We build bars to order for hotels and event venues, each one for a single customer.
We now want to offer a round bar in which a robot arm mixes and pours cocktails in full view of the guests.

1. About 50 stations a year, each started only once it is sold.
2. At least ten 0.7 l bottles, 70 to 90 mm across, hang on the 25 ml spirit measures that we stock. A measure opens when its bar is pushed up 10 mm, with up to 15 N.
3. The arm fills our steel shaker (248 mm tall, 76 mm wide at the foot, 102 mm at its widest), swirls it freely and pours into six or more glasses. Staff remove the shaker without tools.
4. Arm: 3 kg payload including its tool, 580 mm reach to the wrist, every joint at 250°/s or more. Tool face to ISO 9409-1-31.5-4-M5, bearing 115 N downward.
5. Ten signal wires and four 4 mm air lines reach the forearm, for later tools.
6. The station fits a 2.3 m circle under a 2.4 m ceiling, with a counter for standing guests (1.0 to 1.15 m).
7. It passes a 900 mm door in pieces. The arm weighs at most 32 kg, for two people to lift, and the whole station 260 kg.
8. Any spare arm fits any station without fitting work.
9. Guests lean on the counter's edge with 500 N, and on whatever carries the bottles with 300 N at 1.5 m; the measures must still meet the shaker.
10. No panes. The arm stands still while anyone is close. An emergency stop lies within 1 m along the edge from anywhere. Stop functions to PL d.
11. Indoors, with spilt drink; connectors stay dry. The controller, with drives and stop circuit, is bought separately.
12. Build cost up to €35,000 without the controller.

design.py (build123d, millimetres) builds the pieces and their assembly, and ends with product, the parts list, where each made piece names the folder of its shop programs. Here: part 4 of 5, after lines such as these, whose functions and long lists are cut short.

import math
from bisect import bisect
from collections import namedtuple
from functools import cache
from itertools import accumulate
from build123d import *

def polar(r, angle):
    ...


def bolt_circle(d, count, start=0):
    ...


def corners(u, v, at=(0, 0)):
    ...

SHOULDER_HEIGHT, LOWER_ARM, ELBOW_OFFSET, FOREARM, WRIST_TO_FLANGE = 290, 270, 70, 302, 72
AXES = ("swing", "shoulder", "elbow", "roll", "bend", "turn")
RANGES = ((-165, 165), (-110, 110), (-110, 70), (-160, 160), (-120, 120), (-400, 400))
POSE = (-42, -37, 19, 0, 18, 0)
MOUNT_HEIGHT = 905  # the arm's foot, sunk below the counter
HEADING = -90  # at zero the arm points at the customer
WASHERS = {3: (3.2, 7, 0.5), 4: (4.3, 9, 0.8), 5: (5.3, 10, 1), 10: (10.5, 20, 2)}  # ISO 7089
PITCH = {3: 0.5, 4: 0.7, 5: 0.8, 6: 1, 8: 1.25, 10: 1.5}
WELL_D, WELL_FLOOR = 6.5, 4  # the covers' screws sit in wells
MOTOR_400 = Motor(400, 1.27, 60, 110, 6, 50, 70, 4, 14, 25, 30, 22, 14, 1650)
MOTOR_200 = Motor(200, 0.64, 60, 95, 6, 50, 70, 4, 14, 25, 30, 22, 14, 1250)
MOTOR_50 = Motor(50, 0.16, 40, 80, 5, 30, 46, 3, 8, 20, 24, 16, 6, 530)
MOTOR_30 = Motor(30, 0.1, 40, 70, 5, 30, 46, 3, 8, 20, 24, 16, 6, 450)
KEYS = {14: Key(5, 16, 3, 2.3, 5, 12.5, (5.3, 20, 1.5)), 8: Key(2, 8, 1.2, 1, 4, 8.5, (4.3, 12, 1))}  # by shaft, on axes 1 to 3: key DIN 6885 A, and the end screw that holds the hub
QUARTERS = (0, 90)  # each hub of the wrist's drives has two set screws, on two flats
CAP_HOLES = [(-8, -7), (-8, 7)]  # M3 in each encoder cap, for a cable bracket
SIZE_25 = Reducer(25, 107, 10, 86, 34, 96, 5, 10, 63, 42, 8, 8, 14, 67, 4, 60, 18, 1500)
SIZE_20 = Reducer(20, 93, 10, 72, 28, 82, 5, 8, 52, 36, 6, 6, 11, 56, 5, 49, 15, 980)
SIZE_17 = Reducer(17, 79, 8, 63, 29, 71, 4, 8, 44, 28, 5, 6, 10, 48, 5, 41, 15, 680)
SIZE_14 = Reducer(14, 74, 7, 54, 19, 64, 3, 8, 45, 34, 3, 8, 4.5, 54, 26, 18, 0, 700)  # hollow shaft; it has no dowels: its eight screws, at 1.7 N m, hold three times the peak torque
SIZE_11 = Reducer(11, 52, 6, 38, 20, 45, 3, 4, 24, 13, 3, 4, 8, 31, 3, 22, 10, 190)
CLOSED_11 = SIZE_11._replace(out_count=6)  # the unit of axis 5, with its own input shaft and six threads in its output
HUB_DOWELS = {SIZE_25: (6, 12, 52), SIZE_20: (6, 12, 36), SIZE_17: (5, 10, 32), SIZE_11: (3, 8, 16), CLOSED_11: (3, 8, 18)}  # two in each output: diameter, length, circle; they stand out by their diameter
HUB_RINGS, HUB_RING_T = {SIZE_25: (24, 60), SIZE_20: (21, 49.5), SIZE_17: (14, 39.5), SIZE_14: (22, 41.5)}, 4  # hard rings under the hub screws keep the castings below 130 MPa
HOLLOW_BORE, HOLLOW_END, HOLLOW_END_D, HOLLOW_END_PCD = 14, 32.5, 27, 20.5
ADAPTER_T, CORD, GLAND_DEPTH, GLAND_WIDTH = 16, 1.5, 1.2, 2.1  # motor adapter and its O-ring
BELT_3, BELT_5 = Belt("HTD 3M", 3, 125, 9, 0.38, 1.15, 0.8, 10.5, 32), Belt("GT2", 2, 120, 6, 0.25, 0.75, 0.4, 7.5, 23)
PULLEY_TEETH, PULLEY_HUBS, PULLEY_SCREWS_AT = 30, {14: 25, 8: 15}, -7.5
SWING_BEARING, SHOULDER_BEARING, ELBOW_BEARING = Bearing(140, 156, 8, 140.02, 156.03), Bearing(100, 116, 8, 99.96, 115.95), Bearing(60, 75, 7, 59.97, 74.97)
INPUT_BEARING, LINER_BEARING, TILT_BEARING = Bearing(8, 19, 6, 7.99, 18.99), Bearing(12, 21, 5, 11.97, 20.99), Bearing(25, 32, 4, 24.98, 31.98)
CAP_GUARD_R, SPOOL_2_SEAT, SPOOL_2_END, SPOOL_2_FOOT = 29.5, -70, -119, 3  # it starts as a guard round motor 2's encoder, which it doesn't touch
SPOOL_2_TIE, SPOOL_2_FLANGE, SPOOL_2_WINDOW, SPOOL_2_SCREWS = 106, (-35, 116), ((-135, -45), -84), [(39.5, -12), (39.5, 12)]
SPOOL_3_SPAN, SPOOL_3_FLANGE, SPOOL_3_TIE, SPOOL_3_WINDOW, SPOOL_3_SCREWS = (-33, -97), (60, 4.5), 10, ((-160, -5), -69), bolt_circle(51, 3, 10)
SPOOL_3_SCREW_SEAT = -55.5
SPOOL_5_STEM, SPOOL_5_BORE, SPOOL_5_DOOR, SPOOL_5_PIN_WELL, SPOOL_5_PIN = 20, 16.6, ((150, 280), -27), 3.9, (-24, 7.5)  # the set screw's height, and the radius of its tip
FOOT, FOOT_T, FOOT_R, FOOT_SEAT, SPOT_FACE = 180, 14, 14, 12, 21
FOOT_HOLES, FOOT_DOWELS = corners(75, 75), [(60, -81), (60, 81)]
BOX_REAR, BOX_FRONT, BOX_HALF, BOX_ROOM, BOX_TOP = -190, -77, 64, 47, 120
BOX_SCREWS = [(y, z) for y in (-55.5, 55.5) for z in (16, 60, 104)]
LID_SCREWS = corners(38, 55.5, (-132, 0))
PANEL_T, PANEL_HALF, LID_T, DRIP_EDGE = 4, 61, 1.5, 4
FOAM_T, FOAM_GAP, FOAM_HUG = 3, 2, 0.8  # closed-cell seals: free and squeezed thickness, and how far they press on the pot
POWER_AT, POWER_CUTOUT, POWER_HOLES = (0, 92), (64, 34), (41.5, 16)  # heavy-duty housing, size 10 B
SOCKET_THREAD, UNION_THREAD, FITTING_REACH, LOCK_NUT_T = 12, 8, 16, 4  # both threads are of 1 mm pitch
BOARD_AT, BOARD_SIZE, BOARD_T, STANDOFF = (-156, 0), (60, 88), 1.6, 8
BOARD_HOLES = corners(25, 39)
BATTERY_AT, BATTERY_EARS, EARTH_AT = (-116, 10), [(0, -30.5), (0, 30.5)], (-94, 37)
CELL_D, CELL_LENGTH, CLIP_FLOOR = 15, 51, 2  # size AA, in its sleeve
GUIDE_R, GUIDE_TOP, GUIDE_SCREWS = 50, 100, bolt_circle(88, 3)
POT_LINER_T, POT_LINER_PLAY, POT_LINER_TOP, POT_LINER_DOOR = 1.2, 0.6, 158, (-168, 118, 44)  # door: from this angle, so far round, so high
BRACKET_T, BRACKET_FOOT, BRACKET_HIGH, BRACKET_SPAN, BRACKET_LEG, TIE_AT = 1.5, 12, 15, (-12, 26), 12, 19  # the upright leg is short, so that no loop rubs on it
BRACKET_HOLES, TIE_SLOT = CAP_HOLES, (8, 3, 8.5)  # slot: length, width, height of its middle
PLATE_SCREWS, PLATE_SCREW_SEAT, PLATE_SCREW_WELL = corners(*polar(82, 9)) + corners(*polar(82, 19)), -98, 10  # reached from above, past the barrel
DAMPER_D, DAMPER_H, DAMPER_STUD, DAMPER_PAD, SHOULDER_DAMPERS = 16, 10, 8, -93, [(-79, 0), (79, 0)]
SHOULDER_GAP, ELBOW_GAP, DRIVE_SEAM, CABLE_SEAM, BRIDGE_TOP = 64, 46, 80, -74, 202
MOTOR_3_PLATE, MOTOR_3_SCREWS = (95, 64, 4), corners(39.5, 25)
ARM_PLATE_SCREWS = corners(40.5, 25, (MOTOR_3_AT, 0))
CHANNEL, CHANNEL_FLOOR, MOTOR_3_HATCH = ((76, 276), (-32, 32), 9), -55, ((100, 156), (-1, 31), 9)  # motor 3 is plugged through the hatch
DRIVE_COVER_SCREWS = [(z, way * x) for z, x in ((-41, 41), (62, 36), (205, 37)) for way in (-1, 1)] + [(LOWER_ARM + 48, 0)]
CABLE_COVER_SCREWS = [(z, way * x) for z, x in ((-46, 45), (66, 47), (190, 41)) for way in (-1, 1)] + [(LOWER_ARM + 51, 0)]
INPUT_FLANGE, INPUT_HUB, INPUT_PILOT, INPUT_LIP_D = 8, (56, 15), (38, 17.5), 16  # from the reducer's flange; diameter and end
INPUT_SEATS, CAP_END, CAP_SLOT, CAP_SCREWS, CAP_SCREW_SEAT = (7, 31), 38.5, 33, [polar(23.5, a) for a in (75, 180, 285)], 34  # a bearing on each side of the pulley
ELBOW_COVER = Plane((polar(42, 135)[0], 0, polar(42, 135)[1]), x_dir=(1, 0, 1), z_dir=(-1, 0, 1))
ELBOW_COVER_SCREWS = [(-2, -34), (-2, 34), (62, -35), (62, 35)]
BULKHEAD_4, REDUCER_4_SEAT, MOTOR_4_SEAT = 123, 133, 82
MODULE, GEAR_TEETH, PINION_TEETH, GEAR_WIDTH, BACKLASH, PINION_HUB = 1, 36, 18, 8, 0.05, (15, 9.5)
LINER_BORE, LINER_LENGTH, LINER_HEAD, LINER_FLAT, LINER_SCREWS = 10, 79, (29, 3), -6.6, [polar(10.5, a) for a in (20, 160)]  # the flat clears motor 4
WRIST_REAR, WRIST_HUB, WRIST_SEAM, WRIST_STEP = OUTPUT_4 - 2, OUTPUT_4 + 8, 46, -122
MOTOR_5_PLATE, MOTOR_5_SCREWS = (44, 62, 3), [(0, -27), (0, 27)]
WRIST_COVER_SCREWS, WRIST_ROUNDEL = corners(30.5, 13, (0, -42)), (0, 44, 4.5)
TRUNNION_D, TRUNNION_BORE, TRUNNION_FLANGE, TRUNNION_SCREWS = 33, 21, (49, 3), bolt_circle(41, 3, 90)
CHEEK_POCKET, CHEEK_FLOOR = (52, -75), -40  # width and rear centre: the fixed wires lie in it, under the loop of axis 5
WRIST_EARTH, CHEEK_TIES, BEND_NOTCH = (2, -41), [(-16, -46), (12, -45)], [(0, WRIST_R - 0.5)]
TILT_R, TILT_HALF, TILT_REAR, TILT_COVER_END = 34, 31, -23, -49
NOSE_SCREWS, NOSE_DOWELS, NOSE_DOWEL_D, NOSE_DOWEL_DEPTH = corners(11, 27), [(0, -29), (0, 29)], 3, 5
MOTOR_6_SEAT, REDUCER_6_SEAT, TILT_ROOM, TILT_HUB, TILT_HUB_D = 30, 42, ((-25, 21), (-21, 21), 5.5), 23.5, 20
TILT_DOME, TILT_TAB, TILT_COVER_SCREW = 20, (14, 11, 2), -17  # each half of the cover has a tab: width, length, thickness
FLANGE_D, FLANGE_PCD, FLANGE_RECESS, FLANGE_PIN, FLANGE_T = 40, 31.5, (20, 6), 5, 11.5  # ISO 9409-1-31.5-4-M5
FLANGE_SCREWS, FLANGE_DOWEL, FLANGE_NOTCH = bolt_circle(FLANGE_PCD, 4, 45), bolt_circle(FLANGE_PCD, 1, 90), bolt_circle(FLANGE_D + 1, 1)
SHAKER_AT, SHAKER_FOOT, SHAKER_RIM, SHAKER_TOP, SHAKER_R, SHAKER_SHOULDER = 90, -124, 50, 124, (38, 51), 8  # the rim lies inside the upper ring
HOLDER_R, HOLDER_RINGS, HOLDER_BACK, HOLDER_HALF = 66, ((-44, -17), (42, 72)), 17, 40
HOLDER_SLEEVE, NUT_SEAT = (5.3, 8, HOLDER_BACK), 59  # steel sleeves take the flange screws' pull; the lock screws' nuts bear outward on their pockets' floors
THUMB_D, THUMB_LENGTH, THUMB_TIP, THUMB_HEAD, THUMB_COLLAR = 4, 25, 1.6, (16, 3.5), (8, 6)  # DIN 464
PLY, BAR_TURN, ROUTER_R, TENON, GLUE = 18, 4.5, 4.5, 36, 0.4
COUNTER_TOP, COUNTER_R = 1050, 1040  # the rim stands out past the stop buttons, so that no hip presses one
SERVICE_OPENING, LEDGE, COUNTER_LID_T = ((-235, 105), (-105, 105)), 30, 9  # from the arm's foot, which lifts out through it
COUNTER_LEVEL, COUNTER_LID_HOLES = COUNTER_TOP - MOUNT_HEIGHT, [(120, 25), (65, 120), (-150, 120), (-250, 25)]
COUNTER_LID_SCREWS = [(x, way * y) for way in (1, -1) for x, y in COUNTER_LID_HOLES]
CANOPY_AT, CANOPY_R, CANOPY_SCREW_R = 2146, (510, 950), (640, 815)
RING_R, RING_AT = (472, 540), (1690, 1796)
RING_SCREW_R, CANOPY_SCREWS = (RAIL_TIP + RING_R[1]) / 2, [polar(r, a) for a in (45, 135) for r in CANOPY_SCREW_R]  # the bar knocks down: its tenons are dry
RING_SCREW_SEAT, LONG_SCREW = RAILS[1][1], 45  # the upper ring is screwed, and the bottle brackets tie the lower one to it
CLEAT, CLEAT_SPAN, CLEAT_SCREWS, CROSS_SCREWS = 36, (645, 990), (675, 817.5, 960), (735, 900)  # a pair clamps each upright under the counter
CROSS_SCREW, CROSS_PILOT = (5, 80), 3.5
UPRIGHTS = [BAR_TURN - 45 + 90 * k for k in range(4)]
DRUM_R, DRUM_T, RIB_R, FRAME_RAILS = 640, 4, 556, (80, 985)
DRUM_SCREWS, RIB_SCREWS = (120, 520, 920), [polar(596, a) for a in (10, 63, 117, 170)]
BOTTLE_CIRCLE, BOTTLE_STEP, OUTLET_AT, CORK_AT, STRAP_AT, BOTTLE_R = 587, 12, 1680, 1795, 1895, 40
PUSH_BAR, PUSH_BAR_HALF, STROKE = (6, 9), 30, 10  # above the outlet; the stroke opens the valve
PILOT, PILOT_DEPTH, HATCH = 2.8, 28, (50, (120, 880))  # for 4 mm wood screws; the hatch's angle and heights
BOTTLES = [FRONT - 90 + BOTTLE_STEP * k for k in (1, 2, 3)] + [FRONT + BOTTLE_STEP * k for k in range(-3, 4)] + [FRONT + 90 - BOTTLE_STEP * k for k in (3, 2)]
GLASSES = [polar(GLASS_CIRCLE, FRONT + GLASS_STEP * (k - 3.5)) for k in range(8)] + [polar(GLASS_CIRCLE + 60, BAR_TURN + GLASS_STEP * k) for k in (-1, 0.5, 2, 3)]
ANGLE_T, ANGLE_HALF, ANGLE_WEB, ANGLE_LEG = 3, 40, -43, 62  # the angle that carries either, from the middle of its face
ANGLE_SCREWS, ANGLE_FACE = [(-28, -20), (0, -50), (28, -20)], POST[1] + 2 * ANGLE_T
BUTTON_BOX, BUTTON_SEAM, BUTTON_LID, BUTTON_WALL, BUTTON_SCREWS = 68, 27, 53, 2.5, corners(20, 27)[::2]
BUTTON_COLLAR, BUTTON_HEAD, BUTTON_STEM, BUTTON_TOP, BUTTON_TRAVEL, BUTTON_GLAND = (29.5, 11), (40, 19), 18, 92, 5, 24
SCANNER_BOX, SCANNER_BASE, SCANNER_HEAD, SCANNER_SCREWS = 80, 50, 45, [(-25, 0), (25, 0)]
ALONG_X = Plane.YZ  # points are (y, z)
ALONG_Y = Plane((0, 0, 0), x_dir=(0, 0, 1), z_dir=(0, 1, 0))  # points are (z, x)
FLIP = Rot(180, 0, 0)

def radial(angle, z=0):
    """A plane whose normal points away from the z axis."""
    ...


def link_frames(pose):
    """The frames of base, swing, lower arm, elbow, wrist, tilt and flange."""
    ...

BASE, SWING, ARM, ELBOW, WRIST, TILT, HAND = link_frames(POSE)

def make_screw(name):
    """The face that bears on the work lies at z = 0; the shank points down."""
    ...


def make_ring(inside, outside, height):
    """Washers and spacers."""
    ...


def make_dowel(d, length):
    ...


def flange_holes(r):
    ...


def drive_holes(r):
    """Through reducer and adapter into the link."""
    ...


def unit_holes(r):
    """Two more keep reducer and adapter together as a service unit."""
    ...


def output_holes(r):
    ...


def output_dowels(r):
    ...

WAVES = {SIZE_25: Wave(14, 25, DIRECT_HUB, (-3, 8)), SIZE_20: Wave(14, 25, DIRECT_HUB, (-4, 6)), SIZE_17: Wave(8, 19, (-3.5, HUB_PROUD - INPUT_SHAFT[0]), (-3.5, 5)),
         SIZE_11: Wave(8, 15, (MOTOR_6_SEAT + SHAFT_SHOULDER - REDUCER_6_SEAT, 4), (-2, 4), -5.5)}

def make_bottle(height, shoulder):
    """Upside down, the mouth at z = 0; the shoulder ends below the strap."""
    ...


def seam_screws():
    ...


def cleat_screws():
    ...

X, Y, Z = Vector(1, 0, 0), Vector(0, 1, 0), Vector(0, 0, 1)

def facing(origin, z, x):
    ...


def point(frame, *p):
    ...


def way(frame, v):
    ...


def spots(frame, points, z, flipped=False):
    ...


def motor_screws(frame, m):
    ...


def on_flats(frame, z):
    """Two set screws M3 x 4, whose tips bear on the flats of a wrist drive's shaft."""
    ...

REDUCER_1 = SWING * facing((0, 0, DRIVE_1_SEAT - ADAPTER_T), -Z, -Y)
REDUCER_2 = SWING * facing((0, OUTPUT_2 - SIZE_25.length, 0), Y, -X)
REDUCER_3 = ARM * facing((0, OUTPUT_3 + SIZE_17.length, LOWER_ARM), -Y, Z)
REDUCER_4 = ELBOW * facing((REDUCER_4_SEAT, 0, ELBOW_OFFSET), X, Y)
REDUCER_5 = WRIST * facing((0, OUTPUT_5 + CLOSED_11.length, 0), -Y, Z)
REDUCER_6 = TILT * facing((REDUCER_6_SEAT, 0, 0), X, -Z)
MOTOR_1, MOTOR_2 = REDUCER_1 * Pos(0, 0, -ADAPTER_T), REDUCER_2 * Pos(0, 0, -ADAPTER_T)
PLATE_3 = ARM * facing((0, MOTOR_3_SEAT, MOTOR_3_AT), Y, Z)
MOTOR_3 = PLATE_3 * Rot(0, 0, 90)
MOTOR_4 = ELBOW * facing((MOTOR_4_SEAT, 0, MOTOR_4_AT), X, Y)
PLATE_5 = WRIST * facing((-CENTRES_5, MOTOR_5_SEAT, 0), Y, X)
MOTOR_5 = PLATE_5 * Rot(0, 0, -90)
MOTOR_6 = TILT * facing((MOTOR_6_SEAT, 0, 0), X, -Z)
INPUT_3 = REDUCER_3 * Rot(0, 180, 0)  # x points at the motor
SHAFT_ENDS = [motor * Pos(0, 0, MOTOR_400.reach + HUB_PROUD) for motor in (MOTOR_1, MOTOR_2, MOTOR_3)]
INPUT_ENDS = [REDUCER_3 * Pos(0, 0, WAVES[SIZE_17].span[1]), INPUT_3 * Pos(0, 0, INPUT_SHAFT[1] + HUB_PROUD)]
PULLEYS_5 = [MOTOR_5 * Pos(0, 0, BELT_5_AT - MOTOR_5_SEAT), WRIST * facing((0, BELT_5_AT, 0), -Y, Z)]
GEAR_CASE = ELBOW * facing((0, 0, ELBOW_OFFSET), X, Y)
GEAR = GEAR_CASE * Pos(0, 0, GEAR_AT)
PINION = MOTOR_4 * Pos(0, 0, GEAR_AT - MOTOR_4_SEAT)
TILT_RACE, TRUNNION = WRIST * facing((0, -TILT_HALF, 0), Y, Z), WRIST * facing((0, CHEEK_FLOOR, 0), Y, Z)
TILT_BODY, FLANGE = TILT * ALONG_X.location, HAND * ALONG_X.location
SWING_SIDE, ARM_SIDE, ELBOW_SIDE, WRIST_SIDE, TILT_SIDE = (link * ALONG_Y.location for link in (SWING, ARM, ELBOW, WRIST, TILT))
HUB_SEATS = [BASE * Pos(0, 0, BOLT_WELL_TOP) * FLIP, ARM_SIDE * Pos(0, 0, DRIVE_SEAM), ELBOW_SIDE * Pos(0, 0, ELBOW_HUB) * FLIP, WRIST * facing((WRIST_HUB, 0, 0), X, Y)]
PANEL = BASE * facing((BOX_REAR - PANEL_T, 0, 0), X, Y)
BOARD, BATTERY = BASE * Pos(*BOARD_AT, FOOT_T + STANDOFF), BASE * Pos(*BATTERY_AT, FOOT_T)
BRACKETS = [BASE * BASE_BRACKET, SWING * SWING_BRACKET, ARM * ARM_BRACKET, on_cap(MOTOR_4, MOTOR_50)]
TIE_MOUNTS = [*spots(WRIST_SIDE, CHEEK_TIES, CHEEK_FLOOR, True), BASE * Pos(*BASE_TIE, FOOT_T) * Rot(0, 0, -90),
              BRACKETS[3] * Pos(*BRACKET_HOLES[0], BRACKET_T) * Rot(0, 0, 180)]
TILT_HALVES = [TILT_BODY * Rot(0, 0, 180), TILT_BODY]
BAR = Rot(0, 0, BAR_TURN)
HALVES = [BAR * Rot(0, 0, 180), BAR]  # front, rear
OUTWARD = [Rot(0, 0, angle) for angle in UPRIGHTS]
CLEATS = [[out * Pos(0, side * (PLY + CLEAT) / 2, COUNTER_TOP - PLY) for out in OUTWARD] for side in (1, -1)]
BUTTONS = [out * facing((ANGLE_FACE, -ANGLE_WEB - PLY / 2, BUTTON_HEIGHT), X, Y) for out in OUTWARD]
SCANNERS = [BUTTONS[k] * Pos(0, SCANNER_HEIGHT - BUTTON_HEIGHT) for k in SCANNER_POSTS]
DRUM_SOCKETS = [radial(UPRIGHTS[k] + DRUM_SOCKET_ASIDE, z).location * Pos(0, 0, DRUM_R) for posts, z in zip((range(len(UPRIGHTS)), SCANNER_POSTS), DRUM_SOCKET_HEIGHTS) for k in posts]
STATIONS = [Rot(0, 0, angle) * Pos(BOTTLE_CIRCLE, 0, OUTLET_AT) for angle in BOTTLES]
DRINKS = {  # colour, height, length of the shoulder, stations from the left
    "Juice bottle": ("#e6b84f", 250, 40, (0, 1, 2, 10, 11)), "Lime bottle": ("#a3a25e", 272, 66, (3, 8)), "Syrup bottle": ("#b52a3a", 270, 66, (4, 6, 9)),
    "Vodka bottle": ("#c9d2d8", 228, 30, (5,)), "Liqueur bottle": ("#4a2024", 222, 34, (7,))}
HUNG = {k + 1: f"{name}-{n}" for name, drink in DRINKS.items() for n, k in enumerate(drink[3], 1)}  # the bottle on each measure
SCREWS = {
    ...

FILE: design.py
    "Guide screw": ("ISO4762 M3x10", "frame", spots(BASE, GUIDE_SCREWS, FOOT_T + POT_LINER_T + 3)),
    "Base bracket screw": ("ISO4762 M3x8", "frame", spots(BRACKETS[0], BRACKET_HOLES, BRACKET_T)),
    "Board screw": ("ISO4762 M3x6", "frame", spots(BOARD, BOARD_HOLES, BOARD_T)),
    "Battery screw": ("ISO4762 M3x8", "frame", spots(BATTERY, BATTERY_EARS, CLIP_FLOOR)),
    "Earth screw": ("ISO4762 M4x10", "frame", spots(BASE, [EARTH_AT], FOOT_T + 0.8)),
    "Connector plate screw": ("ISO4762 M4x10", "frame", spots(PANEL, BOX_SCREWS, 0, True)),
    "Power socket screw": ("ISO4762 M4x8", "frame", spots(PANEL, corners(*POWER_HOLES, POWER_AT), -4, True)),
    "Base cover screw": ("ISO7380 M4x10", "frame", spots(BASE, LID_SCREWS, BOX_TOP + FOAM_GAP + LID_T)),
    "Motor 1 screw": ("ISO4762 M4x14", "swing", motor_screws(MOTOR_1, MOTOR_400)),
    "Motor 2 screw": ("ISO4762 M4x14", "swing", motor_screws(MOTOR_2, MOTOR_400)),
    "Unit 1 screw": ("ISO4762 M5x20", "swing", spots(REDUCER_1, unit_holes(SIZE_20), SIZE_20.flange)),
    "Unit 2 screw": ("ISO4762 M5x20", "swing", spots(REDUCER_2, unit_holes(SIZE_25), SIZE_25.flange)),
    "Reducer 1 screw": ("ISO4762 M5x35", "swing", spots(REDUCER_1, drive_holes(SIZE_20), SIZE_20.flange)),
    "Reducer 2 screw": ("ISO4762 M5x35", "swing", spots(REDUCER_2, drive_holes(SIZE_25), SIZE_25.flange)),
    "Swing plate screw": ("ISO4762 M5x20", "swing", spots(SWING, PLATE_SCREWS, PLATE_SCREW_SEAT)),
    "Swing bracket screw": ("ISO4762 M3x8", "swing", spots(BRACKETS[1], BRACKET_HOLES, BRACKET_T)),
    "Shoulder spool screw": ("ISO7380 M3x10", "swing", spots(SWING_SIDE, SPOOL_2_SCREWS, SPOOL_2_SEAT - SPOOL_2_FOOT, True)),
    **{f"Motor {k} end screw": ("ISO7380 M5x12", f"rotor {k}", [SHAFT_ENDS[k - 1] * Pos(0, 0, KEYS[14].washer[2])]) for k in (1, 2, 3)},
    "Hub 2 screw": ("ISO4762 M8x25", "lower arm", spots(HUB_SEATS[1], output_holes(SIZE_25), HUB_RING_T)),
    "Reducer 3 screw": ("ISO4762 M4x25", "lower arm", spots(INPUT_3, flange_holes(SIZE_17), INPUT_FLANGE)),
    "Motor 3 screw": ("ISO4762 M4x10", "lower arm", motor_screws(MOTOR_3, MOTOR_200)),
    "Motor plate 3 washer": ("ISO7089 M4", "lower arm", spots(PLATE_3, MOTOR_3_SCREWS, MOTOR_3_PLATE[2])),
    "Motor plate 3 screw": ("ISO4762 M4x12", "lower arm", spots(PLATE_3, MOTOR_3_SCREWS, MOTOR_3_PLATE[2] + WASHERS[4][2])),
    "Arm plate screw": ("ISO4762 M6x20", "lower arm", spots(ARM_SIDE, ARM_PLATE_SCREWS, CHANNEL_FLOOR, True)),
    "Arm bracket screw": ("ISO4762 M3x8", "lower arm", spots(BRACKETS[2], BRACKET_HOLES, BRACKET_T)),
    "Belt cover screw": ("ISO4762 M3x10", "lower arm", spots(ARM_SIDE, DRIVE_COVER_SCREWS, DRIVE_SEAM + WELL_FLOOR)),
    "Cable cover screw": ("ISO4762 M3x10", "lower arm", spots(ARM_SIDE, CABLE_COVER_SCREWS, CABLE_SEAM - WELL_FLOOR, True)),
    "Input end screw": ("ISO7380 M4x8", "input 3", [place * Pos(0, 0, KEYS[8].washer[2]) for place in INPUT_ENDS]),  # at 2 N m each clamps its hub for 3.5 N m
    "Input cap screw": ("ISO4762 M3x25", "lower arm", spots(INPUT_3, CAP_SCREWS, CAP_SCREW_SEAT)),
    "Hub 3 screw": ("ISO4762 M5x20", "elbow", spots(HUB_SEATS[2], output_holes(SIZE_17), HUB_RING_T)),
    "Elbow spool screw": ("ISO7380 M3x8", "elbow", spots(ELBOW_SIDE, SPOOL_3_SCREWS, SPOOL_3_SCREW_SEAT, True)),
    "Liner screw": ("ISO7380 M3x8", "elbow", spots(GEAR_CASE, LINER_SCREWS, MOTOR_4_SEAT - LINER_HEAD[1], True)),
    "Reducer 4 screw": ("ISO4762 M3x16", "elbow", spots(REDUCER_4, flange_holes(SIZE_14)[::2], SIZE_14.flange)),
    "Gear case screw": ("ISO4762 M3x25", "elbow", spots(REDUCER_4, flange_holes(SIZE_14)[1::2], SIZE_14.flange)),
    "Motor 4 screw": ("ISO4762 M3x10", "elbow", motor_screws(MOTOR_4, MOTOR_50)),
    "Motor 4 bracket screw": ("ISO4762 M3x6", "elbow", spots(BRACKETS[3], BRACKET_HOLES[1:], BRACKET_T)),
    "Elbow tie screw": ("ISO7380 M3x8", "elbow", [TIE_MOUNTS[3] * Pos(0, 0, 1.5)]),
    "Elbow cover screw": ("ISO4762 M3x10", "elbow", spots(ELBOW * ELBOW_COVER.location, ELBOW_COVER_SCREWS, WELL_FLOOR)),
    "Pinion set screw": ("ISO4026 M3x4", "rotor 4", on_flats(PINION, -PINION_HUB[1] / 2)),
    "Gear screw": ("ISO4762 M3x10", "input 4", spots(GEAR, bolt_circle(HOLLOW_END_PCD, 3), 0, True)),
    "Hub 4 screw": ("ISO4762 M3x16", "wrist", spots(HUB_SEATS[3], output_holes(SIZE_14), HUB_RING_T)),
    "Reducer 5 screw": ("ISO4762 M3x12", "wrist", spots(REDUCER_5, flange_holes(CLOSED_11), 0, True)),
    "Motor 5 screw": ("ISO4762 M3x8", "wrist", motor_screws(MOTOR_5, MOTOR_50)),
    "Motor plate 5 washer": ("ISO7089 M3", "wrist", spots(PLATE_5, MOTOR_5_SCREWS, MOTOR_5_PLATE[2])),
    "Motor plate 5 screw": ("ISO4762 M3x8", "wrist", spots(PLATE_5, MOTOR_5_SCREWS, MOTOR_5_PLATE[2] + WASHERS[3][2])),
    "Trunnion screw": ("ISO4762 M3x10", "wrist", spots(TRUNNION, TRUNNION_SCREWS, -TRUNNION_FLANGE[1], True)),
    "Tie mount screw": ("ISO7380 M3x8", "wrist", [mount * Pos(0, 0, 1.5) for mount in TIE_MOUNTS[:2]]),
    "Wrist spool screw": ("ISO4026 M3x12", "tilt", [TILT_BODY * Pos(SPOOL_5_PIN[0], 0, SPOOL_5_PIN[1] + 12)]),
    "Wrist earth screw": ("ISO7380 M3x8", "wrist", spots(WRIST_SIDE, [WRIST_EARTH], CHEEK_FLOOR - 0.8, True)),
    "Base tie screw": ("ISO7380 M3x8", "frame", [TIE_MOUNTS[2] * Pos(0, 0, 1.5)]),
    "Wrist belt cover screw": ("ISO4762 M3x10", "wrist", spots(WRIST_SIDE, WRIST_COVER_SCREWS, WRIST_SEAM + WELL_FLOOR)),
    "Wrist cable cover screw": ("ISO4762 M3x10", "wrist", spots(WRIST_SIDE, WRIST_COVER_SCREWS, -WRIST_SEAM - WELL_FLOOR, True)),
    "Motor 5 set screw": ("ISO4026 M3x4", "rotor 5", on_flats(PULLEYS_5[0], PULLEY_SCREWS_AT)),
    "Pulley 5 set screw": ("ISO4026 M3x4", "input 5", on_flats(PULLEYS_5[1], PULLEY_SCREWS_AT)),
    "Hub 5 screw": ("ISO4762 M3x10", "tilt", spots(TILT * ALONG_Y.location, output_holes(CLOSED_11), TILT_HUB, True)),
    "Motor 6 screw": ("ISO4762 M3x12", "tilt", motor_screws(MOTOR_6, MOTOR_30)),
    "Reducer 6 screw": ("ISO4762 M3x12", "tilt", spots(REDUCER_6, flange_holes(SIZE_11), SIZE_11.flange)),
    "Tilt nose screw": ("ISO4762 M3x20", "tilt", spots(TILT_BODY, NOSE_SCREWS, REDUCER_6_SEAT)),
    "Tilt cover screw": ("ISO7380 M3x8", "tilt", [half * ALONG_Y.location * Pos(TILT_COVER_SCREW, 0, TILT_R + TILT_TAB[2]) for half in TILT_HALVES]),
    "Wave 6 set screw": ("ISO4026 M3x4", "rotor 6", on_flats(REDUCER_6, WAVES[SIZE_11].screws_at)),
    "Hub 6 screw": ("ISO4762 M3x10", "hand", spots(FLANGE, output_holes(SIZE_11), -FLANGE_RECESS[1])),
    "Holder washer": ("ISO7089 M5", "hand", spots(FLANGE, FLANGE_SCREWS, HOLDER_BACK)),
    "Holder screw": ("ISO4762 M5x25", "hand", spots(FLANGE, FLANGE_SCREWS, HOLDER_BACK + WASHERS[5][2])),
    "Batten screw": (f"WOOD 4x{LONG_SCREW}", "frame", [s for half in HALVES for s in spots(half, seam_screws(), COUNTER_TOP)]),
    "Counter lid screw": ("TAPPING 4.2x25", "frame", spots(BASE, COUNTER_LID_SCREWS, COUNTER_LEVEL + FOAM_GAP + COUNTER_LID_T)),
    "Cleat screw": (f"WOOD 4x{LONG_SCREW}", "frame", [s for half in HALVES for s in spots(half, cleat_screws(), COUNTER_TOP)]),
    "Cross screw": ("WOOD {}x{}".format(*CROSS_SCREW), "frame", [cleat * facing((r, CLEAT / 2, -CLEAT / 2), Y, X) for cleat in CLEATS[0] for r in CROSS_SCREWS]),
    "Angle screw": ("TAPPING 4.2x19", "frame", [s for face in BUTTONS + SCANNERS for s in spots(face * ALONG_X.location, ANGLE_SCREWS, ANGLE_WEB - ANGLE_T, True)]),
    "Button screw": ("ISO4762 M4x8", "frame", [s for face in BUTTONS for s in spots(face, BUTTON_SCREWS, BUTTON_WALL)]),
    "Scanner screw": ("ISO7380 M5x10", "frame", [s for face in SCANNERS for s in spots(face, SCANNER_SCREWS, -ANGLE_T, True)]),
    "Ring screw": ("WOOD 4x35", "frame", spots(Pos(), [polar(RING_SCREW_R, angle) for angle in UPRIGHTS], RING_SCREW_SEAT)),
    "Canopy screw": (f"WOOD 4x{LONG_SCREW}", "frame", [s for half in HALVES for s in spots(half, CANOPY_SCREWS, CANOPY_AT + PLY)]),
    "Drum screw": ("WOOD 4x30", "frame", [radial(angle, z).location * Pos(0, 0, DRUM_R - DRUM_T - 0.02) * FLIP for angle in UPRIGHTS for z in DRUM_SCREWS]),
    "Counter screw": ("WOOD 4x35", "frame", [s for half in HALVES for s in spots(half, RIB_SCREWS, COUNTER_TOP)]),
    "Bottle bracket screw": ("WOOD 4x30", "frame", [radial(angle, z + PLY / 2).location * Pos(0, 0, RING_R[1] + 6) for angle in BOTTLES for z in RING_AT]),
}


def screws(name):
    standard, _, places = SCREWS[name]
    piece = make_ring(*WASHERS[int(standard.split("M")[1])]) if standard.startswith("ISO7089") else make_screw(standard)
    return [place * piece for place in places]


def hub_dowels(hub, r, play=0):
    d, length, _ = HUB_DOWELS[r]
    return [place * make_dowel(d - play, length) for place in spots(hub, output_dowels(r), r.length + d - length)]


def bottles(name):
    _, height, shoulder, stations = DRINKS[name]
    return [STATIONS[k] * Pos(0, 0, CORK_AT - OUTLET_AT) * make_bottle(height, shoulder) for k in stations]


# ================================================================ pieces, links and order
ORANGE, BLACK = "#dd5420 paint", "#26262c paint"
MEASURE = "spirit measure 25 ml with sprung push bar, fully open at 15 N"
BUTTON = "emergency stop station 68 x 68, 40 mm head, 2 NC, 3 A, with gland M20"
Drive = namedtuple("Drive", "motor reducer ratio rated peak speed carrier output motor_at reducer_at")
DRIVES = {1: Drive(MOTOR_400, SIZE_20, 120, 52, 113, 250, "swing", "frame", MOTOR_1, REDUCER_1),
          2: Drive(MOTOR_400, SIZE_25, 120, 87, 217, 250, "swing", "lower arm", MOTOR_2, REDUCER_2),
          3: Drive(MOTOR_200, SIZE_17, 100, 31, 70, 250, "lower arm", "elbow", MOTOR_3, REDUCER_3),
          4: Drive(MOTOR_50, SIZE_14, 50, 5.4, 18, 320, "elbow", "wrist", MOTOR_4, REDUCER_4),
          5: Drive(MOTOR_50, CLOSED_11, 100, 5, 11, 320, "wrist", "tilt", MOTOR_5, REDUCER_5),
          6: Drive(MOTOR_30, SIZE_11, 50, 3.5, 8.3, 420, "tilt", "hand", MOTOR_6, REDUCER_6)}
# The ratings are the reducers'; each motor gives more through its gearing.
STAGED = (3, 4, 5)  # a belt or a pair of gears lies between motor and reducer
DOWELLED = [k for k, drive in DRIVES.items() if drive.reducer in HUB_DOWELS]
LINKS = ("frame", "swing", "lower arm", "elbow", "wrist", "tilt", "hand")


def copies(name, *numbers):
    """Copies by number; of a set of screws, all."""
    return [f"{name}-{k}" for k in numbers or range(1, len(SCREWS[name][2]) + 1)]


def every(name, count):
    return copies(name, *range(1, count + 1))


def one(*names):
    return [f"{name}-1" for name in names]


def motor_parts(k):
    return [f"Motor {k} {part}-1" for part in ("stator", "brake", "encoder", "rotor")]


def thread(d, start, end, male=False, pitch=None):
    return {"male": male, "d": d, "pitch": pitch or PITCH[d], "from": list(start), "to": list(end)}


def tapped(d, points, start, end):
    return [thread(d, (*p, start), (*p, end)) for p in points]


def hub_threads(z):
    return [thread(3, *((*polar(d / 2, angle), z) for d in (MOTOR_50.shaft, PULLEY_HUBS[MOTOR_50.shaft]))) for angle in QUARTERS]


def bought(name, material, finish, grams, threads=(), **more):
    return {"bought": name, "material": material, "finish": finish, "grams": grams, **({"threads": list(threads)} if threads else {}), **more}

def all_pieces():
    made = {("aluminium A356", ORANGE): ["Base", "Swing plate", "Swing housing", "Lower arm", "Arm plate", "Elbow housing", "Wrist housing"],  # A356-T6: heat treated before they are milled
            ("aluminium 6061-T6", ORANGE): ["Tilt housing", "Tilt nose"],
            ("aluminium 6061-T6", "aluminium"): ["Motor adapter", "Shoulder adapter", "Input housing", "Input cap", "Gear case", "Trunnion"],
            ("PA12", ORANGE): ["Belt cover", "Cable cover", "Elbow cover", "Wrist cover", "Tilt cover"],
            ("PA12", "white plastic"): ["Cable guide", "Pot liner", "Shoulder spool", "Elbow spool", "Wrist spool"],
            ("foam", "black rubber"): ["Cover gasket", "Front seal", "Rear seal"],
            ("rubber", "black rubber"): ["Swing buffer", "Elbow buffer"],  # polyurethane
            ("wear steel 450 HB", "blackened steel"): [f"Hub {k} ring" for k in (1, 2, 3, 4)],
            ("beech", BLACK): ["Batten", "Near cleat", "Far cleat"],
            ("PETG", "white plastic"): ["Shaker holder"],
            ("acetal (POM)", "white plastic"): ["Cable liner"],
            ("steel DC01", "zinc steel"): ["Cable bracket", "Motor plate 5", "Switch angle"],
            ("mild steel S235", "zinc steel"): ["Connector plate", "Motor plate 3"],
            ("steel DC01", ORANGE): ["Base cover"],
            ("alloy steel 42CrMo4", "bright steel"): ["Input shaft", "Roll gear", "Roll pinion"],
            ("stainless steel 303", "stainless steel"): ["Tool flange"],
            ("FR4", "green plastic"): ["Encoder board"],
            ("mild steel S235", BLACK): ["Stand foot", "Stand column", "Stand gusset", "Stand top"],
            ("plywood", BLACK): ["Front counter", "Rear counter", "Counter lid", "Upright", "Bottle ring", "Canopy"],
            ("plywood", "beech"): ["Deck", "Front drum", "Rear drum", "Drum rib"]}
    pieces = {name: {"folder": name.lower().replace(" ", "_"), "material": material, "finish": finish} for (material, finish), names in made.items() for name in names}
    pieces |= {name: {"bought": standard} for name, (standard, _, _) in SCREWS.items()}
    for k, drive in DRIVES.items():
        m, r = drive.motor, drive.reducer
        servo = f"AC servo motor {m.watts} W 200 V, {m.torque} N m, 6000 rpm, flange {m.side}, with shaft seal, spring brake 24 V and absolute encoder 17 bit"
        unit = f"strain wave reducer, {'hollow ' * (r is SIZE_14)}unit {r.size} with sealed crossed roller bearing, {drive.ratio} to 1, {drive.rated} N m"
        if r is SIZE_14:
            wave = tapped(3, bolt_circle(HOLLOW_END_PCD, 6), -HOLLOW_END, r.out_depth - HOLLOW_END)
        else:
            wave = hub_threads(WAVES[r].screws_at) if k == 6 else []
        shaft = tapped(KEYS[14].screw, [(0, 0)], m.reach, m.reach - KEYS[14].thread) * (k <= 3)
        pieces |= {f"Motor {k} stator": bought(servo, "steel", "black paint", 0.55 * m.grams),
                   f"Motor {k} brake": bought(servo, "steel", "grey steel", 0.25 * m.grams),
                   f"Motor {k} encoder": bought(servo, "aluminium", "black plastic", 0.05 * m.grams, tapped(3, CAP_HOLES, -m.length, 7 - m.length)),
                   f"Motor {k} rotor": bought(servo, "steel", "bright steel", 0.15 * m.grams, shaft),
                   f"Circular spline {k}": bought(unit, "alloy steel", "grey steel", 0.7 * r.grams),
                   f"Flexspline {k}": bought(unit, "alloy steel", "blackened steel", 0.22 * r.grams, tapped(r.out_screw, output_holes(r), r.length, r.length - r.out_depth)),
                   f"Wave generator {k}": bought(unit, "alloy steel", "bright steel", 0.08 * r.grams, wave)}
    pieces |= {f"Hub {k} dowel": {"bought": "ISO2338 {}x{}".format(*HUB_DOWELS[DRIVES[k].reducer])} for k in DOWELLED}
    for name, belt, shaft, kind, grams in (("Motor pulley 3", BELT_3, 14, "flanged", 22), ("Input pulley 3", BELT_3, 8, "plain", 16), ("Pulley 5", BELT_5, 8, "flanged", 8), ("Input pulley 5", BELT_5, 8, "plain", 7)):
        pieces[name] = bought(f"{kind} toothed pulley {belt.name}, {PULLEY_TEETH} teeth, {belt.width} mm belt, bore {shaft}{' with keyway' * (belt is BELT_3)}", "aluminium 6061", "aluminium", grams,
                              hub_threads(PULLEY_SCREWS_AT) * (belt is BELT_5))
    for name, key, grams in (("Motor", KEYS[14], (2.9, 3.4)), ("Input", KEYS[8], (0.24, 0.8))):
        pieces |= {f"{name} key": bought(f"parallel key DIN6885 A {key.side} x {key.side} x {key.length}, steel C45", "steel C45", "bright steel", grams[0]),
                   f"{name} end washer": bought("large washer {} x {} x {}".format(*key.washer), "steel", "zinc steel", grams[1])}
    for name, belt, grams in (("Belt 3", BELT_3, 8), ("Belt 5", BELT_5, 2)):
        pieces[name] = bought(f"timing belt {belt.name}, {belt.width} wide, endless, {belt.pitch * belt.teeth} long, {belt.teeth} teeth", "rubber", "black rubber", grams, flexible=True)
    for name, sizes, grams in (("Swing", SWING_BEARING, 180), ("Shoulder", SHOULDER_BEARING, 130), ("Elbow", ELBOW_BEARING, 60), ("Input", INPUT_BEARING, 7), ("Liner", LINER_BEARING, 6), ("Tilt", TILT_BEARING, 7)):
        for ring in ("inner", "outer"):
            pieces[f"{name} bearing {ring}"] = bought("sealed ball bearing {} x {} x {}, clearance C3".format(*sizes), "bearing steel", "bright steel", grams / 2)
    pieces |= {f"O-ring {r.pilot}": {"bought": f"ORING {r.pilot}x{CORD}"} for r in (SIZE_25, SIZE_20, SIZE_17, SIZE_11)}
    pieces |= {name: bought(f"{name.lower()} 0.7 l, full", "glass", f"{colour} plastic", 1150) for name, (colour, *_) in DRINKS.items()}
    return pieces | {
        "Dowel": {"bought": "ISO2338 5x10"}, "Foot dowel": {"bought": "ISO2338 6x16"}, "Nose dowel": {"bought": "ISO2338 3x8"}, "Holder nut": {"bought": f"ISO4032 M{THUMB_D}"},
        "Stop button base": bought(BUTTON, "ABS", "grey plastic", 80), "Stop button lid": bought(BUTTON, "ABS", "yellow plastic", 54), "Stop button head": bought(BUTTON, "PA6", "red plastic", 14),
        "Scanner": bought("safety laser scanner 24 V 6 W, 270 degrees, 5 m, PL d, with lead", "aluminium", "yellow paint", 800, tapped(5, SCANNER_SCREWS, 0, 9)),
        **{name: bought(f"knurled thumb screw M{THUMB_D} x {THUMB_LENGTH}, with collar and locking patch", "stainless steel 303", "stainless steel", 10, [thread(THUMB_D, (0, 0, 0), (0, 0, -THUMB_LENGTH), True)])
           for name in ("Lower lock screw", "Upper lock screw")},
        "Holder sleeve": bought("spacer sleeve {} x {} x {}".format(*HOLDER_SLEEVE), "stainless steel 304", "stainless steel", 4),
        "Earth washer": bought("serrated lock washer DIN 6798 A 4.3", "spring steel", "zinc steel", 0.2),
        "Wave spacer": bought("spacer ring 8 x 10.5 x 3.5", "steel", "bright steel", 1),
        "Pulley spacer": bought("spacer ring 8 x 10.5 x 1", "steel", "bright steel", 0.3),
        "Damper": bought("polyurethane rubber buffer 16 x 10, 90 Shore A, with stud M4", "rubber", "black rubber", 4, [thread(4, (0, 0, 0), (0, 0, -DAMPER_STUD), True)]),
        "Standoff": bought("hexagon standoff M3 x 8, male-female", "brass", "brass", 2, [thread(3, (0, 0, 0), (0, 0, -6), True), thread(3, (0, 0, STANDOFF), (0, 0, 1.5))]),
        "Battery": bought("lithium battery pack 3.6 V 2.4 Ah, with fuse, protection diode and lead", "steel", "#5a3d8c plastic", 20),
        "Battery clip": bought("screw-on clip for a round pack of 15 mm", "PA6", "black plastic", 3),
        "Tie mount": bought("cable tie mount for an M3 screw", "PA6", "white plastic", 0.4),
        "Hole plug": bought("snap-in hole plug 42", "PA6", "black plastic", 3),
        "Power socket": bought("heavy-duty connector, bulkhead housing 10 B with insert 42 + PE, 250 V 10 A", "aluminium", "grey paint", 170),
        **{name: bought(f"M12 panel socket with leads, {pins} pins, 30 V 1.5 A", "brass", "chrome", 16, [thread(SOCKET_THREAD, (0, 0, 0), (0, 0, 3 - FITTING_REACH), True, 1)])
           for name, pins in (("Round socket", 12), ("Signal socket", 17))},
        "Drum socket": bought("M12 panel feed-through, 4 pins, 30 V 4 A", "brass", "chrome", 20, [thread(SOCKET_THREAD, (0, 0, 0), (0, 0, -FITTING_REACH), True, 1)]),
        "Air union": bought("bulkhead push-in union for 4 mm hose, M8 x 1, 10 bar", "brass", "chrome", 9, [thread(UNION_THREAD, (0, 0, 0), (0, 0, -FITTING_REACH), True, 1)]),
        "Air port": bought("push-in fitting for 4 mm hose with an M5 port and hexagon socket, M8 x 1, 10 bar", "brass", "chrome", 6,
                           [thread(UNION_THREAD, (0, 0, 0), (0, 0, -FITTING_REACH), True, 1), thread(5, (0, 0, 2.5), (0, 0, -3.5))]),
        "Port plug": bought("plug M5 with sealing ring and hexagon socket", "brass", "chrome", 2, [thread(5, (0, 0, 0), (0, 0, -5), True)]),
        "Socket cap": bought("push-on cap for an M12 socket", "rubber", "black rubber", 1),
        **{name: bought(f"lock nut M{d} x 1", "brass", "chrome", d / 5, [thread(d, (0, 0, 0), (0, 0, LOCK_NUT_T), pitch=1)]) for name, d in (("Socket nut", SOCKET_THREAD), ("Drum nut", SOCKET_THREAD), ("Union nut", UNION_THREAD))},
        "Shaker": bought("cocktail shaker, used without its cap", "stainless steel 304", "stainless steel", 420),
        "Bottle bracket": bought("wall bracket for a spirit measure and its bottle", "aluminium", "chrome", 95),
        "Bottle spring": bought("bottle retaining spring 5 x 0.8 with two eyes, 110 free, 25 N at 170", "stainless steel 304", "stainless steel", 7, flexible=True),
        "Spirit measure": bought(MEASURE, "PETG", "chrome", 82), "Push bar": bought(MEASURE, "stainless steel 304", "chrome", 8),
        "Glass": bought("tumbler 0.15 l", "glass", "clear", 140, prop=True),
        "Jar": bought("mixing glass 0.7 l", "glass", "clear", 420, prop=True),
        "Ice bucket": bought("ice bucket 3.5 l", "stainless steel 304", "stainless steel", 800, prop=True)}


def all_bodies():
    bodies = {"frame": one("Base"),
              "swing": one("Swing plate", "Swing housing", "Dowel", "Swing bearing inner", "Shoulder bearing inner", "Shoulder spool", "Motor adapter", "Shoulder adapter", "O-ring 56", "O-ring 67")
              + every("Damper", 2) + copies("Cable bracket", 2),
              "lower arm": one("Lower arm", "Arm plate", "Belt cover", "Cable cover", "Shoulder bearing outer", "Elbow bearing outer", "Motor plate 3", "Belt 3", "Input housing", "Input cap", "O-ring 48")
              + every("Input bearing outer", 2) + copies("Cable bracket", 3),
              "elbow": one("Elbow housing", "Elbow cover", "Elbow bearing inner", "Elbow spool", "Gear case", "Cable liner", "Liner bearing inner") + every("Elbow buffer", 2)
              + copies("Cable bracket", 4) + copies("Tie mount", 4) + copies("Round socket", 2) + every("Air port", 4) + every("Port plug", 4) + one("Socket cap"),
              "wrist": one("Wrist housing", "Hole plug", "Motor plate 5", "Belt 5", "Trunnion", "Tilt bearing inner", "Liner bearing outer") + every("Tie mount", 2) + every("Wrist cover", 2),
              "tilt": one("Tilt housing", "Tilt nose", "Tilt bearing outer", "O-ring 31", "Wrist spool") + every("Tilt cover", 2) + every("Nose dowel", 2),
              "hand": one("Tool flange", "Shaker holder", "Shaker", "Lower lock screw", "Upper lock screw") + every("Holder nut", 2) + every("Holder sleeve", 4) + copies("Dowel", 2),
              "rotor 1": [], "rotor 2": [], "rotor 3": one("Motor pulley 3"), "rotor 4": one("Roll pinion"), "rotor 5": one("Pulley 5"), "rotor 6": [],
              "input 3": one("Input shaft", "Input pulley 3", "Pulley spacer", "Wave spacer") + every("Input end washer", 2) + every("Input key", 2) + every("Input bearing inner", 2),
              "input 4": one("Roll gear"), "input 5": one("Input pulley 5")}
    for k, drive in DRIVES.items():
        bodies[drive.carrier] += motor_parts(k)[:3] + one(f"Circular spline {k}")
        bodies[drive.output] += one(f"Flexspline {k}") + every(f"Hub {k} dowel", 2) * (k in DOWELLED) + one(f"Hub {k} ring") * (drive.reducer in HUB_RINGS)
        bodies[f"rotor {k}"] += motor_parts(k)[3:] + [f"Motor key-{k}", f"Motor end washer-{k}"] * (k <= 3)
        bodies[f"input {k}" if k in STAGED else f"rotor {k}"] += one(f"Wave generator {k}")
    for name, (_, body, _) in SCREWS.items():
        bodies[body] += copies(name)
    return bodies | {f"push bar {k}": copies("Push bar", k) for k in sorted(HUNG)} | {f"button {k}": [head] for k, head in enumerate(every("Stop button head", len(BUTTONS)), 1)}


def all_joins():
    pressed = [("Swing bearing inner-1", "Swing plate-1"), ("Shoulder bearing outer-1", "Arm plate-1"), ("Elbow bearing outer-1", "Arm plate-1"), ("Tilt bearing outer-1", "Tilt housing-1"),
               ("Input bearing outer-1", "Input housing-1"), ("Liner bearing outer-1", "Wrist housing-1"), ("Socket cap-1", "Round socket-2"), *zip(every("Dowel", 2), one("Swing plate", "Tool flange"))]
    for name, seat in (("Foot dowel", "Stand top"), ("Nose dowel", "Tilt housing"), ("Holder nut", "Shaker holder"), *((f"Hub {k} dowel", f"Flexspline {k}") for k in DOWELLED if k != 5)):
        pressed += [(copy, f"{seat}-1") for copy in every(name, 2)]  # dowels are m6 in H7, and drawn at their nominal size
    pressed += [(bottle, f"Spirit measure-{k}") for k, bottle in HUNG.items()]
    counters, drums = one("Front counter", "Rear counter"), one("Front drum", "Rear drum")
    glued = [*((buffer, "Elbow housing-1") for buffer in every("Elbow buffer", 2)), *zip(drums, every("Deck", 2)), *zip(drums, every("Drum rib", 2))]
    # Reducer 5 is closed, so a press would load its bearing: its dowels are h8 in H7, slide in by hand and are set with anaerobic retaining compound
    glued += [(dowel, "Flexspline 5-1") for dowel in every("Hub 5 dowel", 2)]
    snapped = [("Hole plug-1", "Wrist housing-1"), ("Battery-1", "Battery clip-1"), *((f"Spirit measure-{k}", f"Bottle bracket-{k}") for k in HUNG)]
    resting = [(f"Glass-{k}", counters[math.degrees(math.atan2(at[1], at[0])) > BAR_TURN]) for k, at in enumerate(GLASSES, 1)]
    resting += [(copy, counters[0]) for copy in every("Jar", 2) + every("Ice bucket", 2)]
    welded = [("Stand column-1", "Stand foot-1"), ("Stand column-1", "Stand top-1"), *((gusset, other) for gusset in every("Stand gusset", 4) for other in one("Stand column", "Stand foot"))]
    kinds = {"press": pressed, "glue": glued, "rests": resting, "snap": snapped, "weld": welded}
    return [[a, b, kind] for kind, pairs in kinds.items() for a, b in pairs]


def all_joints():
    frames = link_frames(POSE)[1:]
    joints = [{"name": name, "type": "hinge", "on": LINKS[k], "moves": LINKS[k + 1], "at": point(frames[k], 0, 0, 0), "axis": way(frames[k], axis), "range": [end - POSE[k] for end in RANGES[k]]}
              for k, (name, axis) in enumerate(zip(AXES, (Z, Y, Y, X, Y, X)))]
    for k, drive in DRIVES.items():
        for name, frame in [(f"rotor {k}", drive.motor_at)] + [(f"input {k}", drive.reducer_at)] * (k in STAGED):
            joints.append({"name": name, "type": "hinge", "on": drive.carrier, "moves": name, "at": point(frame, 0, 0, 0), "axis": way(drive.motor_at, Z)})
    joints += [{"name": f"stop button {k}", "type": "slide", "on": "frame", "moves": f"button {k}", "at": point(face, 0, 0, BUTTON_TOP), "axis": way(face, -Z), "range": [0, BUTTON_TRAVEL]}
               for k, face in enumerate(BUTTONS, 1)]
    return joints + [{"name": f"measure {k}", "type": "slide", "on": "frame", "moves": f"push bar {k}", "at": point(station, 0, 0, PUSH_BAR[0]), "axis": way(station, Z), "range": [0, STROKE]}
                     for k, station in enumerate(STATIONS, 1)]


def all_couples():
    units = [{"follows": f"input {k}" if k in STAGED else f"rotor {k}", "drive": AXES[k - 1], "ratio": -drive.ratio, "between": one(f"Wave generator {k}", f"Flexspline {k}"), "unit": True} for k, drive in DRIVES.items()]
    return units + [{"follows": "rotor 3", "drive": "input 3", "between": one("Motor pulley 3", "Input pulley 3"), "belt": "Belt 3-1"},
                    {"follows": "rotor 4", "drive": "input 4", "ratio": -GEAR_TEETH / PINION_TEETH, "between": one("Roll pinion", "Roll gear")},
                    {"follows": "rotor 5", "drive": "input 5", "between": one("Pulley 5", "Input pulley 5"), "belt": "Belt 5-1"}]


def put(what, frame=Pos(), v=Z, travel=60):
    what = [what] if isinstance(what, str) else what
    return {"put": what, "from": way(frame, v), "travel": travel}


def fasten(name, *numbers, travel=45):
    return put(copies(name, *numbers), SCREWS[name][2][numbers[0] - 1 if numbers else 0], Z, travel)


def set_screws(hub):
    return [fasten(f"{hub} set screw", k) for k in (1, 2)]


def group(name, first, *steps):
    return {"group": name, "steps": [{"put": [first] if isinstance(first, str) else first}, *steps]}


def belt_on(k):
    return {"put": [f"Belt {k}-1"], "in_place": "wound"}  # the endless belt is hooked over the motor's pulley and slid onto the plain one while the motor plate is loose


def bearing(name, k=1):
    return [f"{name} bearing inner-{k}", f"{name} bearing outer-{k}"]


def reducer(k):
    return one(f"Circular spline {k}", f"Flexspline {k}")


def dowelled(k):
    """The dowels are pressed into the bare reducer, with an anvil in the flexspline's cup."""
    return group(f"reducer {k}", reducer(k), put(every(f"Hub {k} dowel", 2), DRIVES[k].reducer_at))


def keyed(k, mount, hub):
    """A motor's key, the piece that its flange is screwed to, and the hub on its shaft."""
    at = DRIVES[k].motor_at
    return put(f"Motor key-{k}", at, X), put(mount, at), fasten(f"Motor {k} screw", travel=130), put(hub, at), put(f"Motor end washer-{k}", at), fasten(f"Motor {k} end screw")


def arm_order():
    units = [group(f"drive {k}", motor_parts(k), *keyed(k, adapter, f"Wave generator {k}-1"),
                   put(f"O-ring {DRIVES[k].reducer.pilot}-1", at), dowelled(k), put(f"@reducer {k}", at), fasten(f"Unit {k} screw"))
             for k, at, adapter in ((1, REDUCER_1, "Motor adapter-1"), (2, REDUCER_2, "Shoulder adapter-1"))]
    swing = group("swing", "Swing plate-1", put(bearing("Swing"), SWING, -Z, 90), put("@drive 1", REDUCER_1, Z, 130), fasten("Reducer 1 screw", travel=60), put("Cable bracket-2", SWING, X),
                  fasten("Swing bracket screw", travel=130), put("Dowel-1"))
    shaft = group("pulley shaft", "Input housing-1", put(bearing("Input", 1), INPUT_3), put("Input shaft-1", INPUT_3), put("Wave spacer-1", REDUCER_3),
                  {"put": ["Input key-1"], "path": [way(REDUCER_3, 3 * X), way(REDUCER_3, 30 * Z)]}, put("Input key-2", REDUCER_3, X), put("Wave generator 3-1", REDUCER_3), put("Input end washer-1", REDUCER_3),
                  fasten("Input end screw", 1), put("O-ring 48-1", REDUCER_3), dowelled(3), put("@reducer 3", REDUCER_3))
    wrist = group("wrist", "Wrist housing-1", put(bearing("Liner"), WRIST, -X))
    cheek = group("arm plate", "Arm plate-1", put(bearing("Shoulder"), ARM, Y), put(bearing("Elbow"), ARM, Y))
    motor_3 = group("motor 3", motor_parts(3), *keyed(3, "Motor plate 3-1", "Motor pulley 3-1"))
    motor_4 = group("motor 4", motor_parts(4), put("Roll pinion-1", MOTOR_4), *set_screws("Pinion"), group("gear case", "Gear case-1", put("Cable liner-1", MOTOR_4, -Z, 90), fasten("Liner screw")),
                    put("@gear case", MOTOR_4), fasten("Motor 4 screw", travel=95), put("Cable bracket-4", MOTOR_4, -Z), fasten("Motor 4 bracket screw"), put("Tie mount-4", MOTOR_4, -Z), fasten("Elbow tie screw"))
    gear_4 = group("reducer 4", reducer(4) + one("Wave generator 4"), put("Roll gear-1", GEAR, -Z), fasten("Gear screw"))
    gear_5 = group("reducer 5", reducer(5) + one("Wave generator 5"), put(every("Hub 5 dowel", 2), REDUCER_5))
    motor_5 = group("motor 5", motor_parts(5), put("Motor plate 5-1", MOTOR_5), fasten("Motor 5 screw", travel=95), put("Pulley 5-1", MOTOR_5), *set_screws("Motor 5"))
    motor_6 = group("motor 6", motor_parts(6), put("Wave generator 6-1", MOTOR_6), *set_screws("Wave 6"), put("Tilt nose-1", MOTOR_6), fasten("Motor 6 screw", travel=90),
                    put("O-ring 31-1", MOTOR_6), dowelled(6), put("@reducer 6", MOTOR_6), fasten("Reducer 6 screw"))
    tilt = group("tilt", "Tilt housing-1", put(every("Nose dowel", 2), TILT, X), put(bearing("Tilt"), WRIST, -Y), put("Tilt cover-2", TILT_HALVES[1], Y), fasten("Tilt cover screw", 2))
    panel = group("connector plate", "Connector plate-1", put("Power socket-1", PANEL, -Z), fasten("Power socket screw"), put(one("Signal socket", "Round socket") + every("Air union", 4), PANEL, -Z),
                  put(every("Socket nut", 2) + every("Union nut", 4), PANEL))
    base = [put(["Cable bracket-1", "Tie mount-3"], travel=170), fasten("Base tie screw", travel=170), fasten("Base bracket screw", travel=170), put("Pot liner-1", travel=170),
            put(every("Standoff", 4) + one("Battery clip", "Earth washer"), travel=170), fasten("Battery screw", travel=120), put("Battery-1", travel=120), fasten("Earth screw", travel=170),
            put("Encoder board-1", travel=120), fasten("Board screw", travel=120), put("@connector plate", PANEL, -Z), fasten("Connector plate screw")]
    return [*units, swing, shaft, wrist, cheek, motor_3, motor_4, gear_4, gear_5, motor_5, motor_6, tilt, panel, group(
        "arm", "Base-1", *base, put("Cable guide-1", travel=170), fasten("Guide screw", travel=170), put("Swing buffer-1"), fasten("Buffer washer", travel=130), fasten("Buffer screw", travel=130),
        put("@swing", travel=130), put("Hub 1 ring-1", HUB_SEATS[0], travel=80), fasten("Hub 1 screw", travel=80),
        put("Swing housing-1"), fasten("Swing plate screw", travel=200), put(every("Damper", 2), travel=180),
        put("@drive 2", SWING, Y, 200), fasten("Reducer 2 screw", travel=80), put("Shoulder spool-1", SWING, -Y), fasten("Shoulder spool screw", travel=70),
        group("lower arm", "Lower arm-1", put("@pulley shaft", ARM, Y), fasten("Reducer 3 screw", travel=60),
              group("elbow", "Elbow housing-1", put(every("Elbow buffer", 2), ELBOW, Y)), put("@elbow", ARM, -Y, 110), put("Hub 3 ring-1", HUB_SEATS[2], travel=100), fasten("Hub 3 screw", travel=100),
              put("Input pulley 3-1", ARM, Y), put("Pulley spacer-1", ARM, Y), put(bearing("Input", 2), ARM, Y), put("Input end washer-2", ARM, Y), fasten("Input end screw", 2)),
        put("@lower arm", ARM, Y, 160), put("Hub 2 ring-1", HUB_SEATS[1]), fasten("Hub 2 screw"),
        put("@motor 3", ARM, Y, 130), belt_on(3), put("Input cap-1", ARM, Y), fasten("Input cap screw"), fasten("Motor plate 3 washer"), fasten("Motor plate 3 screw"),
        put("@arm plate", ARM, -Y, 90), fasten("Arm plate screw"), put("Cable bracket-3", ARM, -Y), fasten("Arm bracket screw"), put("Elbow spool-1", ARM, -Y, 90), fasten("Elbow spool screw", travel=80),
        put("@motor 4", ELBOW, -X, 230), put("@reducer 4", ELBOW, X, 90), fasten("Reducer 4 screw"), fasten("Gear case screw"), put(every("Air port", 4) + ["Round socket-2"], ELBOW),
        put("@wrist", WRIST, X), put("Hub 4 ring-1", HUB_SEATS[3], travel=200), fasten("Hub 4 screw", travel=200), put("Hole plug-1", WRIST, X, 110),
        put("@tilt", WRIST, X, 110), put("@reducer 5", WRIST, Y), fasten("Reducer 5 screw"), fasten("Hub 5 screw", travel=100),
        put("Trunnion-1", WRIST, -Y), fasten("Trunnion screw"), put("Wrist spool-1", WRIST, -Y), fasten("Wrist spool screw"), put("@motor 6", TILT, X, 110), fasten("Tilt nose screw"),
        put("Input pulley 5-1", WRIST, Y), *set_screws("Pulley 5"), put("@motor 5", WRIST, Y, 110), belt_on(5), fasten("Motor plate 5 washer"), fasten("Motor plate 5 screw"),
        put(every("Tie mount", 2), WRIST, -Y), fasten("Tie mount screw"), fasten("Wrist earth screw"),
        group("flange", "Tool flange-1", put("Dowel-2", FLANGE)), put("@flange", FLANGE), fasten("Hub 6 screw"),
        {"put": ["Tilt cover-1"], "path": [way(TILT, -18 * Z), way(WRIST, -60 * Z)]}, fasten("Tilt cover screw", 1),
        put("Cover gasket-1", BASE, -X, 140), put("Base cover-1", BASE, -X, 140), fasten("Base cover screw"), put("Belt cover-1", ARM, Y), fasten("Belt cover screw"), put("Cable cover-1", ARM, -Y), fasten("Cable cover screw"),
        put("Elbow cover-1", ELBOW * ELBOW_COVER.location), fasten("Elbow cover screw"), put(one("Socket cap") + every("Port plug", 4), ELBOW),
        put("Wrist cover-1", WRIST, Y), fasten("Wrist belt cover screw"), put("Wrist cover-2", WRIST, -Y), fasten("Wrist cable cover screw"))]


def drum(half, *sockets):
    return group(f"{half.lower()} drum", f"{half} drum-1", *(put(f"Drum {name}-{k}", DRUM_SOCKETS[k - 1], v) for k in sockets for name, v in (("socket", Z), ("nut", -Z))))


def bar_order():
    steps = [{"put": ["Deck-1"]}, put("Deck-2"), group("stand", "Stand foot-1", put("Stand column-1"), put(every("Stand gusset", 4), travel=900), put("Stand top-1"), put(every("Foot dowel", 2))),
             put("@stand"), put("@arm"), *({"put": [copy], "path": [[0, 0, 30], way(BASE, Vector(0, 6 * y, 0))]} for copy, (_, y) in zip(copies("Foot washer") + copies("Foot bolt"), 2 * FOOT_HOLES)),
             drum("Front", 1, 4, 5), drum("Rear", 2, 3, 6), put("@front drum", HALVES[0], Y, 700), put("@rear drum", HALVES[1], Y, 700),
             put("Drum rib-1"), put("Drum rib-2"), *(put(f"Batten-{k}", half, X, 600) for k, half in enumerate(HALVES, 1))]
    steps += [{"put": [copy], "path": [[0, 0, PLY + 1], way(half, Y * COUNTER_R)]} for copy, half in zip(one("Front counter", "Rear counter"), HALVES)]
    steps += [fasten("Counter screw"), fasten("Batten screw"), put("Front seal-1", BASE, X, 1100), put("Rear seal-1", BASE, -X, 1100), put("Counter lid-1", BASE, Y, 1100), put("Counter lid-2", BASE, -Y, 1100),
              *({"put": [copy], "path": [[0, 0, 30], way(BASE, math.copysign(1100, y) * Y)]} for copy, (_, y) in zip(copies("Counter lid screw"), COUNTER_LID_SCREWS)),
              put(every("Glass", len(GLASSES)) + every("Jar", 2) + every("Ice bucket", 2), travel=700),
              put("Upright-1", OUTWARD[0], X, 560), {"put": every("Bottle ring", 2), "path": [way(OUTWARD[0], -80 * X), [0, 0, 600]]},
              *(put(f"Upright-{k + 1}", OUTWARD[k], X, 560) for k in (1, 2, 3)), fasten("Ring screw")]
    hatch = (BAR * Pos(0, RIB_R, sum(HATCH[1]) / 2)).position
    for copy, place in zip(copies("Drum screw"), SCREWS["Drum screw"][2]):
        steps.append({"put": [copy], "path": [way(place, 150 * Z), list(hatch - (place * Pos(0, 0, 150)).position), way(BAR, 600 * Y)]})
    for k, out in enumerate(OUTWARD, 1):
        steps += [put([f"Near cleat-{k}", f"Far cleat-{k}"], out, X, 400), fasten("Cross screw", 2 * k - 1, 2 * k, travel=800),
                  group(f"stop button {k}", f"Switch angle-{k}", put(f"Stop button base-{k}", out, X), fasten("Button screw", 2 * k - 1, 2 * k), put([f"Stop button lid-{k}", f"Stop button head-{k}"], out, X)),
                  put(f"@stop button {k}", out, X, 200)]
    for k, face in enumerate(SCANNERS, 1):
        steps += [group(f"scanner {k}", f"Switch angle-{len(BUTTONS) + k}", put(f"Scanner-{k}", face), fasten("Scanner screw", 2 * k - 1, 2 * k)), put(f"@scanner {k}", face, travel=200)]
    steps += [fasten("Angle screw", 3 * k + 1, 3 * k + 2, 3 * k + 3, travel=600) for k in range(len(BUTTONS + SCANNERS))]
    steps += [fasten("Cleat screw"), put("Canopy-1"), put("Canopy-2"), fasten("Canopy screw")]
    for k, station in enumerate(STATIONS, 1):
        steps += [put(f"Bottle bracket-{k}", station, X, 450), fasten("Bottle bracket screw", 2 * k - 1, 2 * k, travel=450),
                  group(f"bottle {k}", [f"Spirit measure-{k}", f"Push bar-{k}"], put(HUNG[k])), put(f"@bottle {k}", station, X, 450), {"put": [f"Bottle spring-{k}"], "in_place": "wound"}]
    return steps + [group("holder", "Shaker holder-1", {"put": every("Holder nut", 2), "path": [way(HAND, -NUT_SEAT * X), way(HAND, 130 * Z)]}, put(every("Holder sleeve", 4), FLANGE, -Z)),
                    put("@holder", FLANGE), fasten("Holder washer"), fasten("Holder screw"), put("Shaker-1", travel=210), put(one("Lower lock screw", "Upper lock screw"), FLANGE)]


def reach(azimuth, radius, height, seconds, also=None, **wrist):
    out, up, link = radius - SHAKER_AT - WRIST_TO_FLANGE, height - MOUNT_HEIGHT - SHOULDER_HEIGHT, math.hypot(FOREARM, ELBOW_OFFSET)
    span = math.hypot(out, up)
    shoulder = math.atan2(out, up) - math.acos((LOWER_ARM**2 + span**2 - link**2) / (2 * LOWER_ARM * span))
    pitch = math.atan2(up - LOWER_ARM * math.cos(shoulder), out - LOWER_ARM * math.sin(shoulder)) - math.atan2(ELBOW_OFFSET, FOREARM)
    angles = (azimuth - HEADING, math.degrees(shoulder), -math.degrees(pitch + shoulder), 0, math.degrees(pitch), 0)
    return {"move": {name: round(angle + wrist.get(name, 0) - drawn, 2) for name, angle, drawn in zip(AXES, angles, POSE)} | (also or {}), "seconds": seconds}
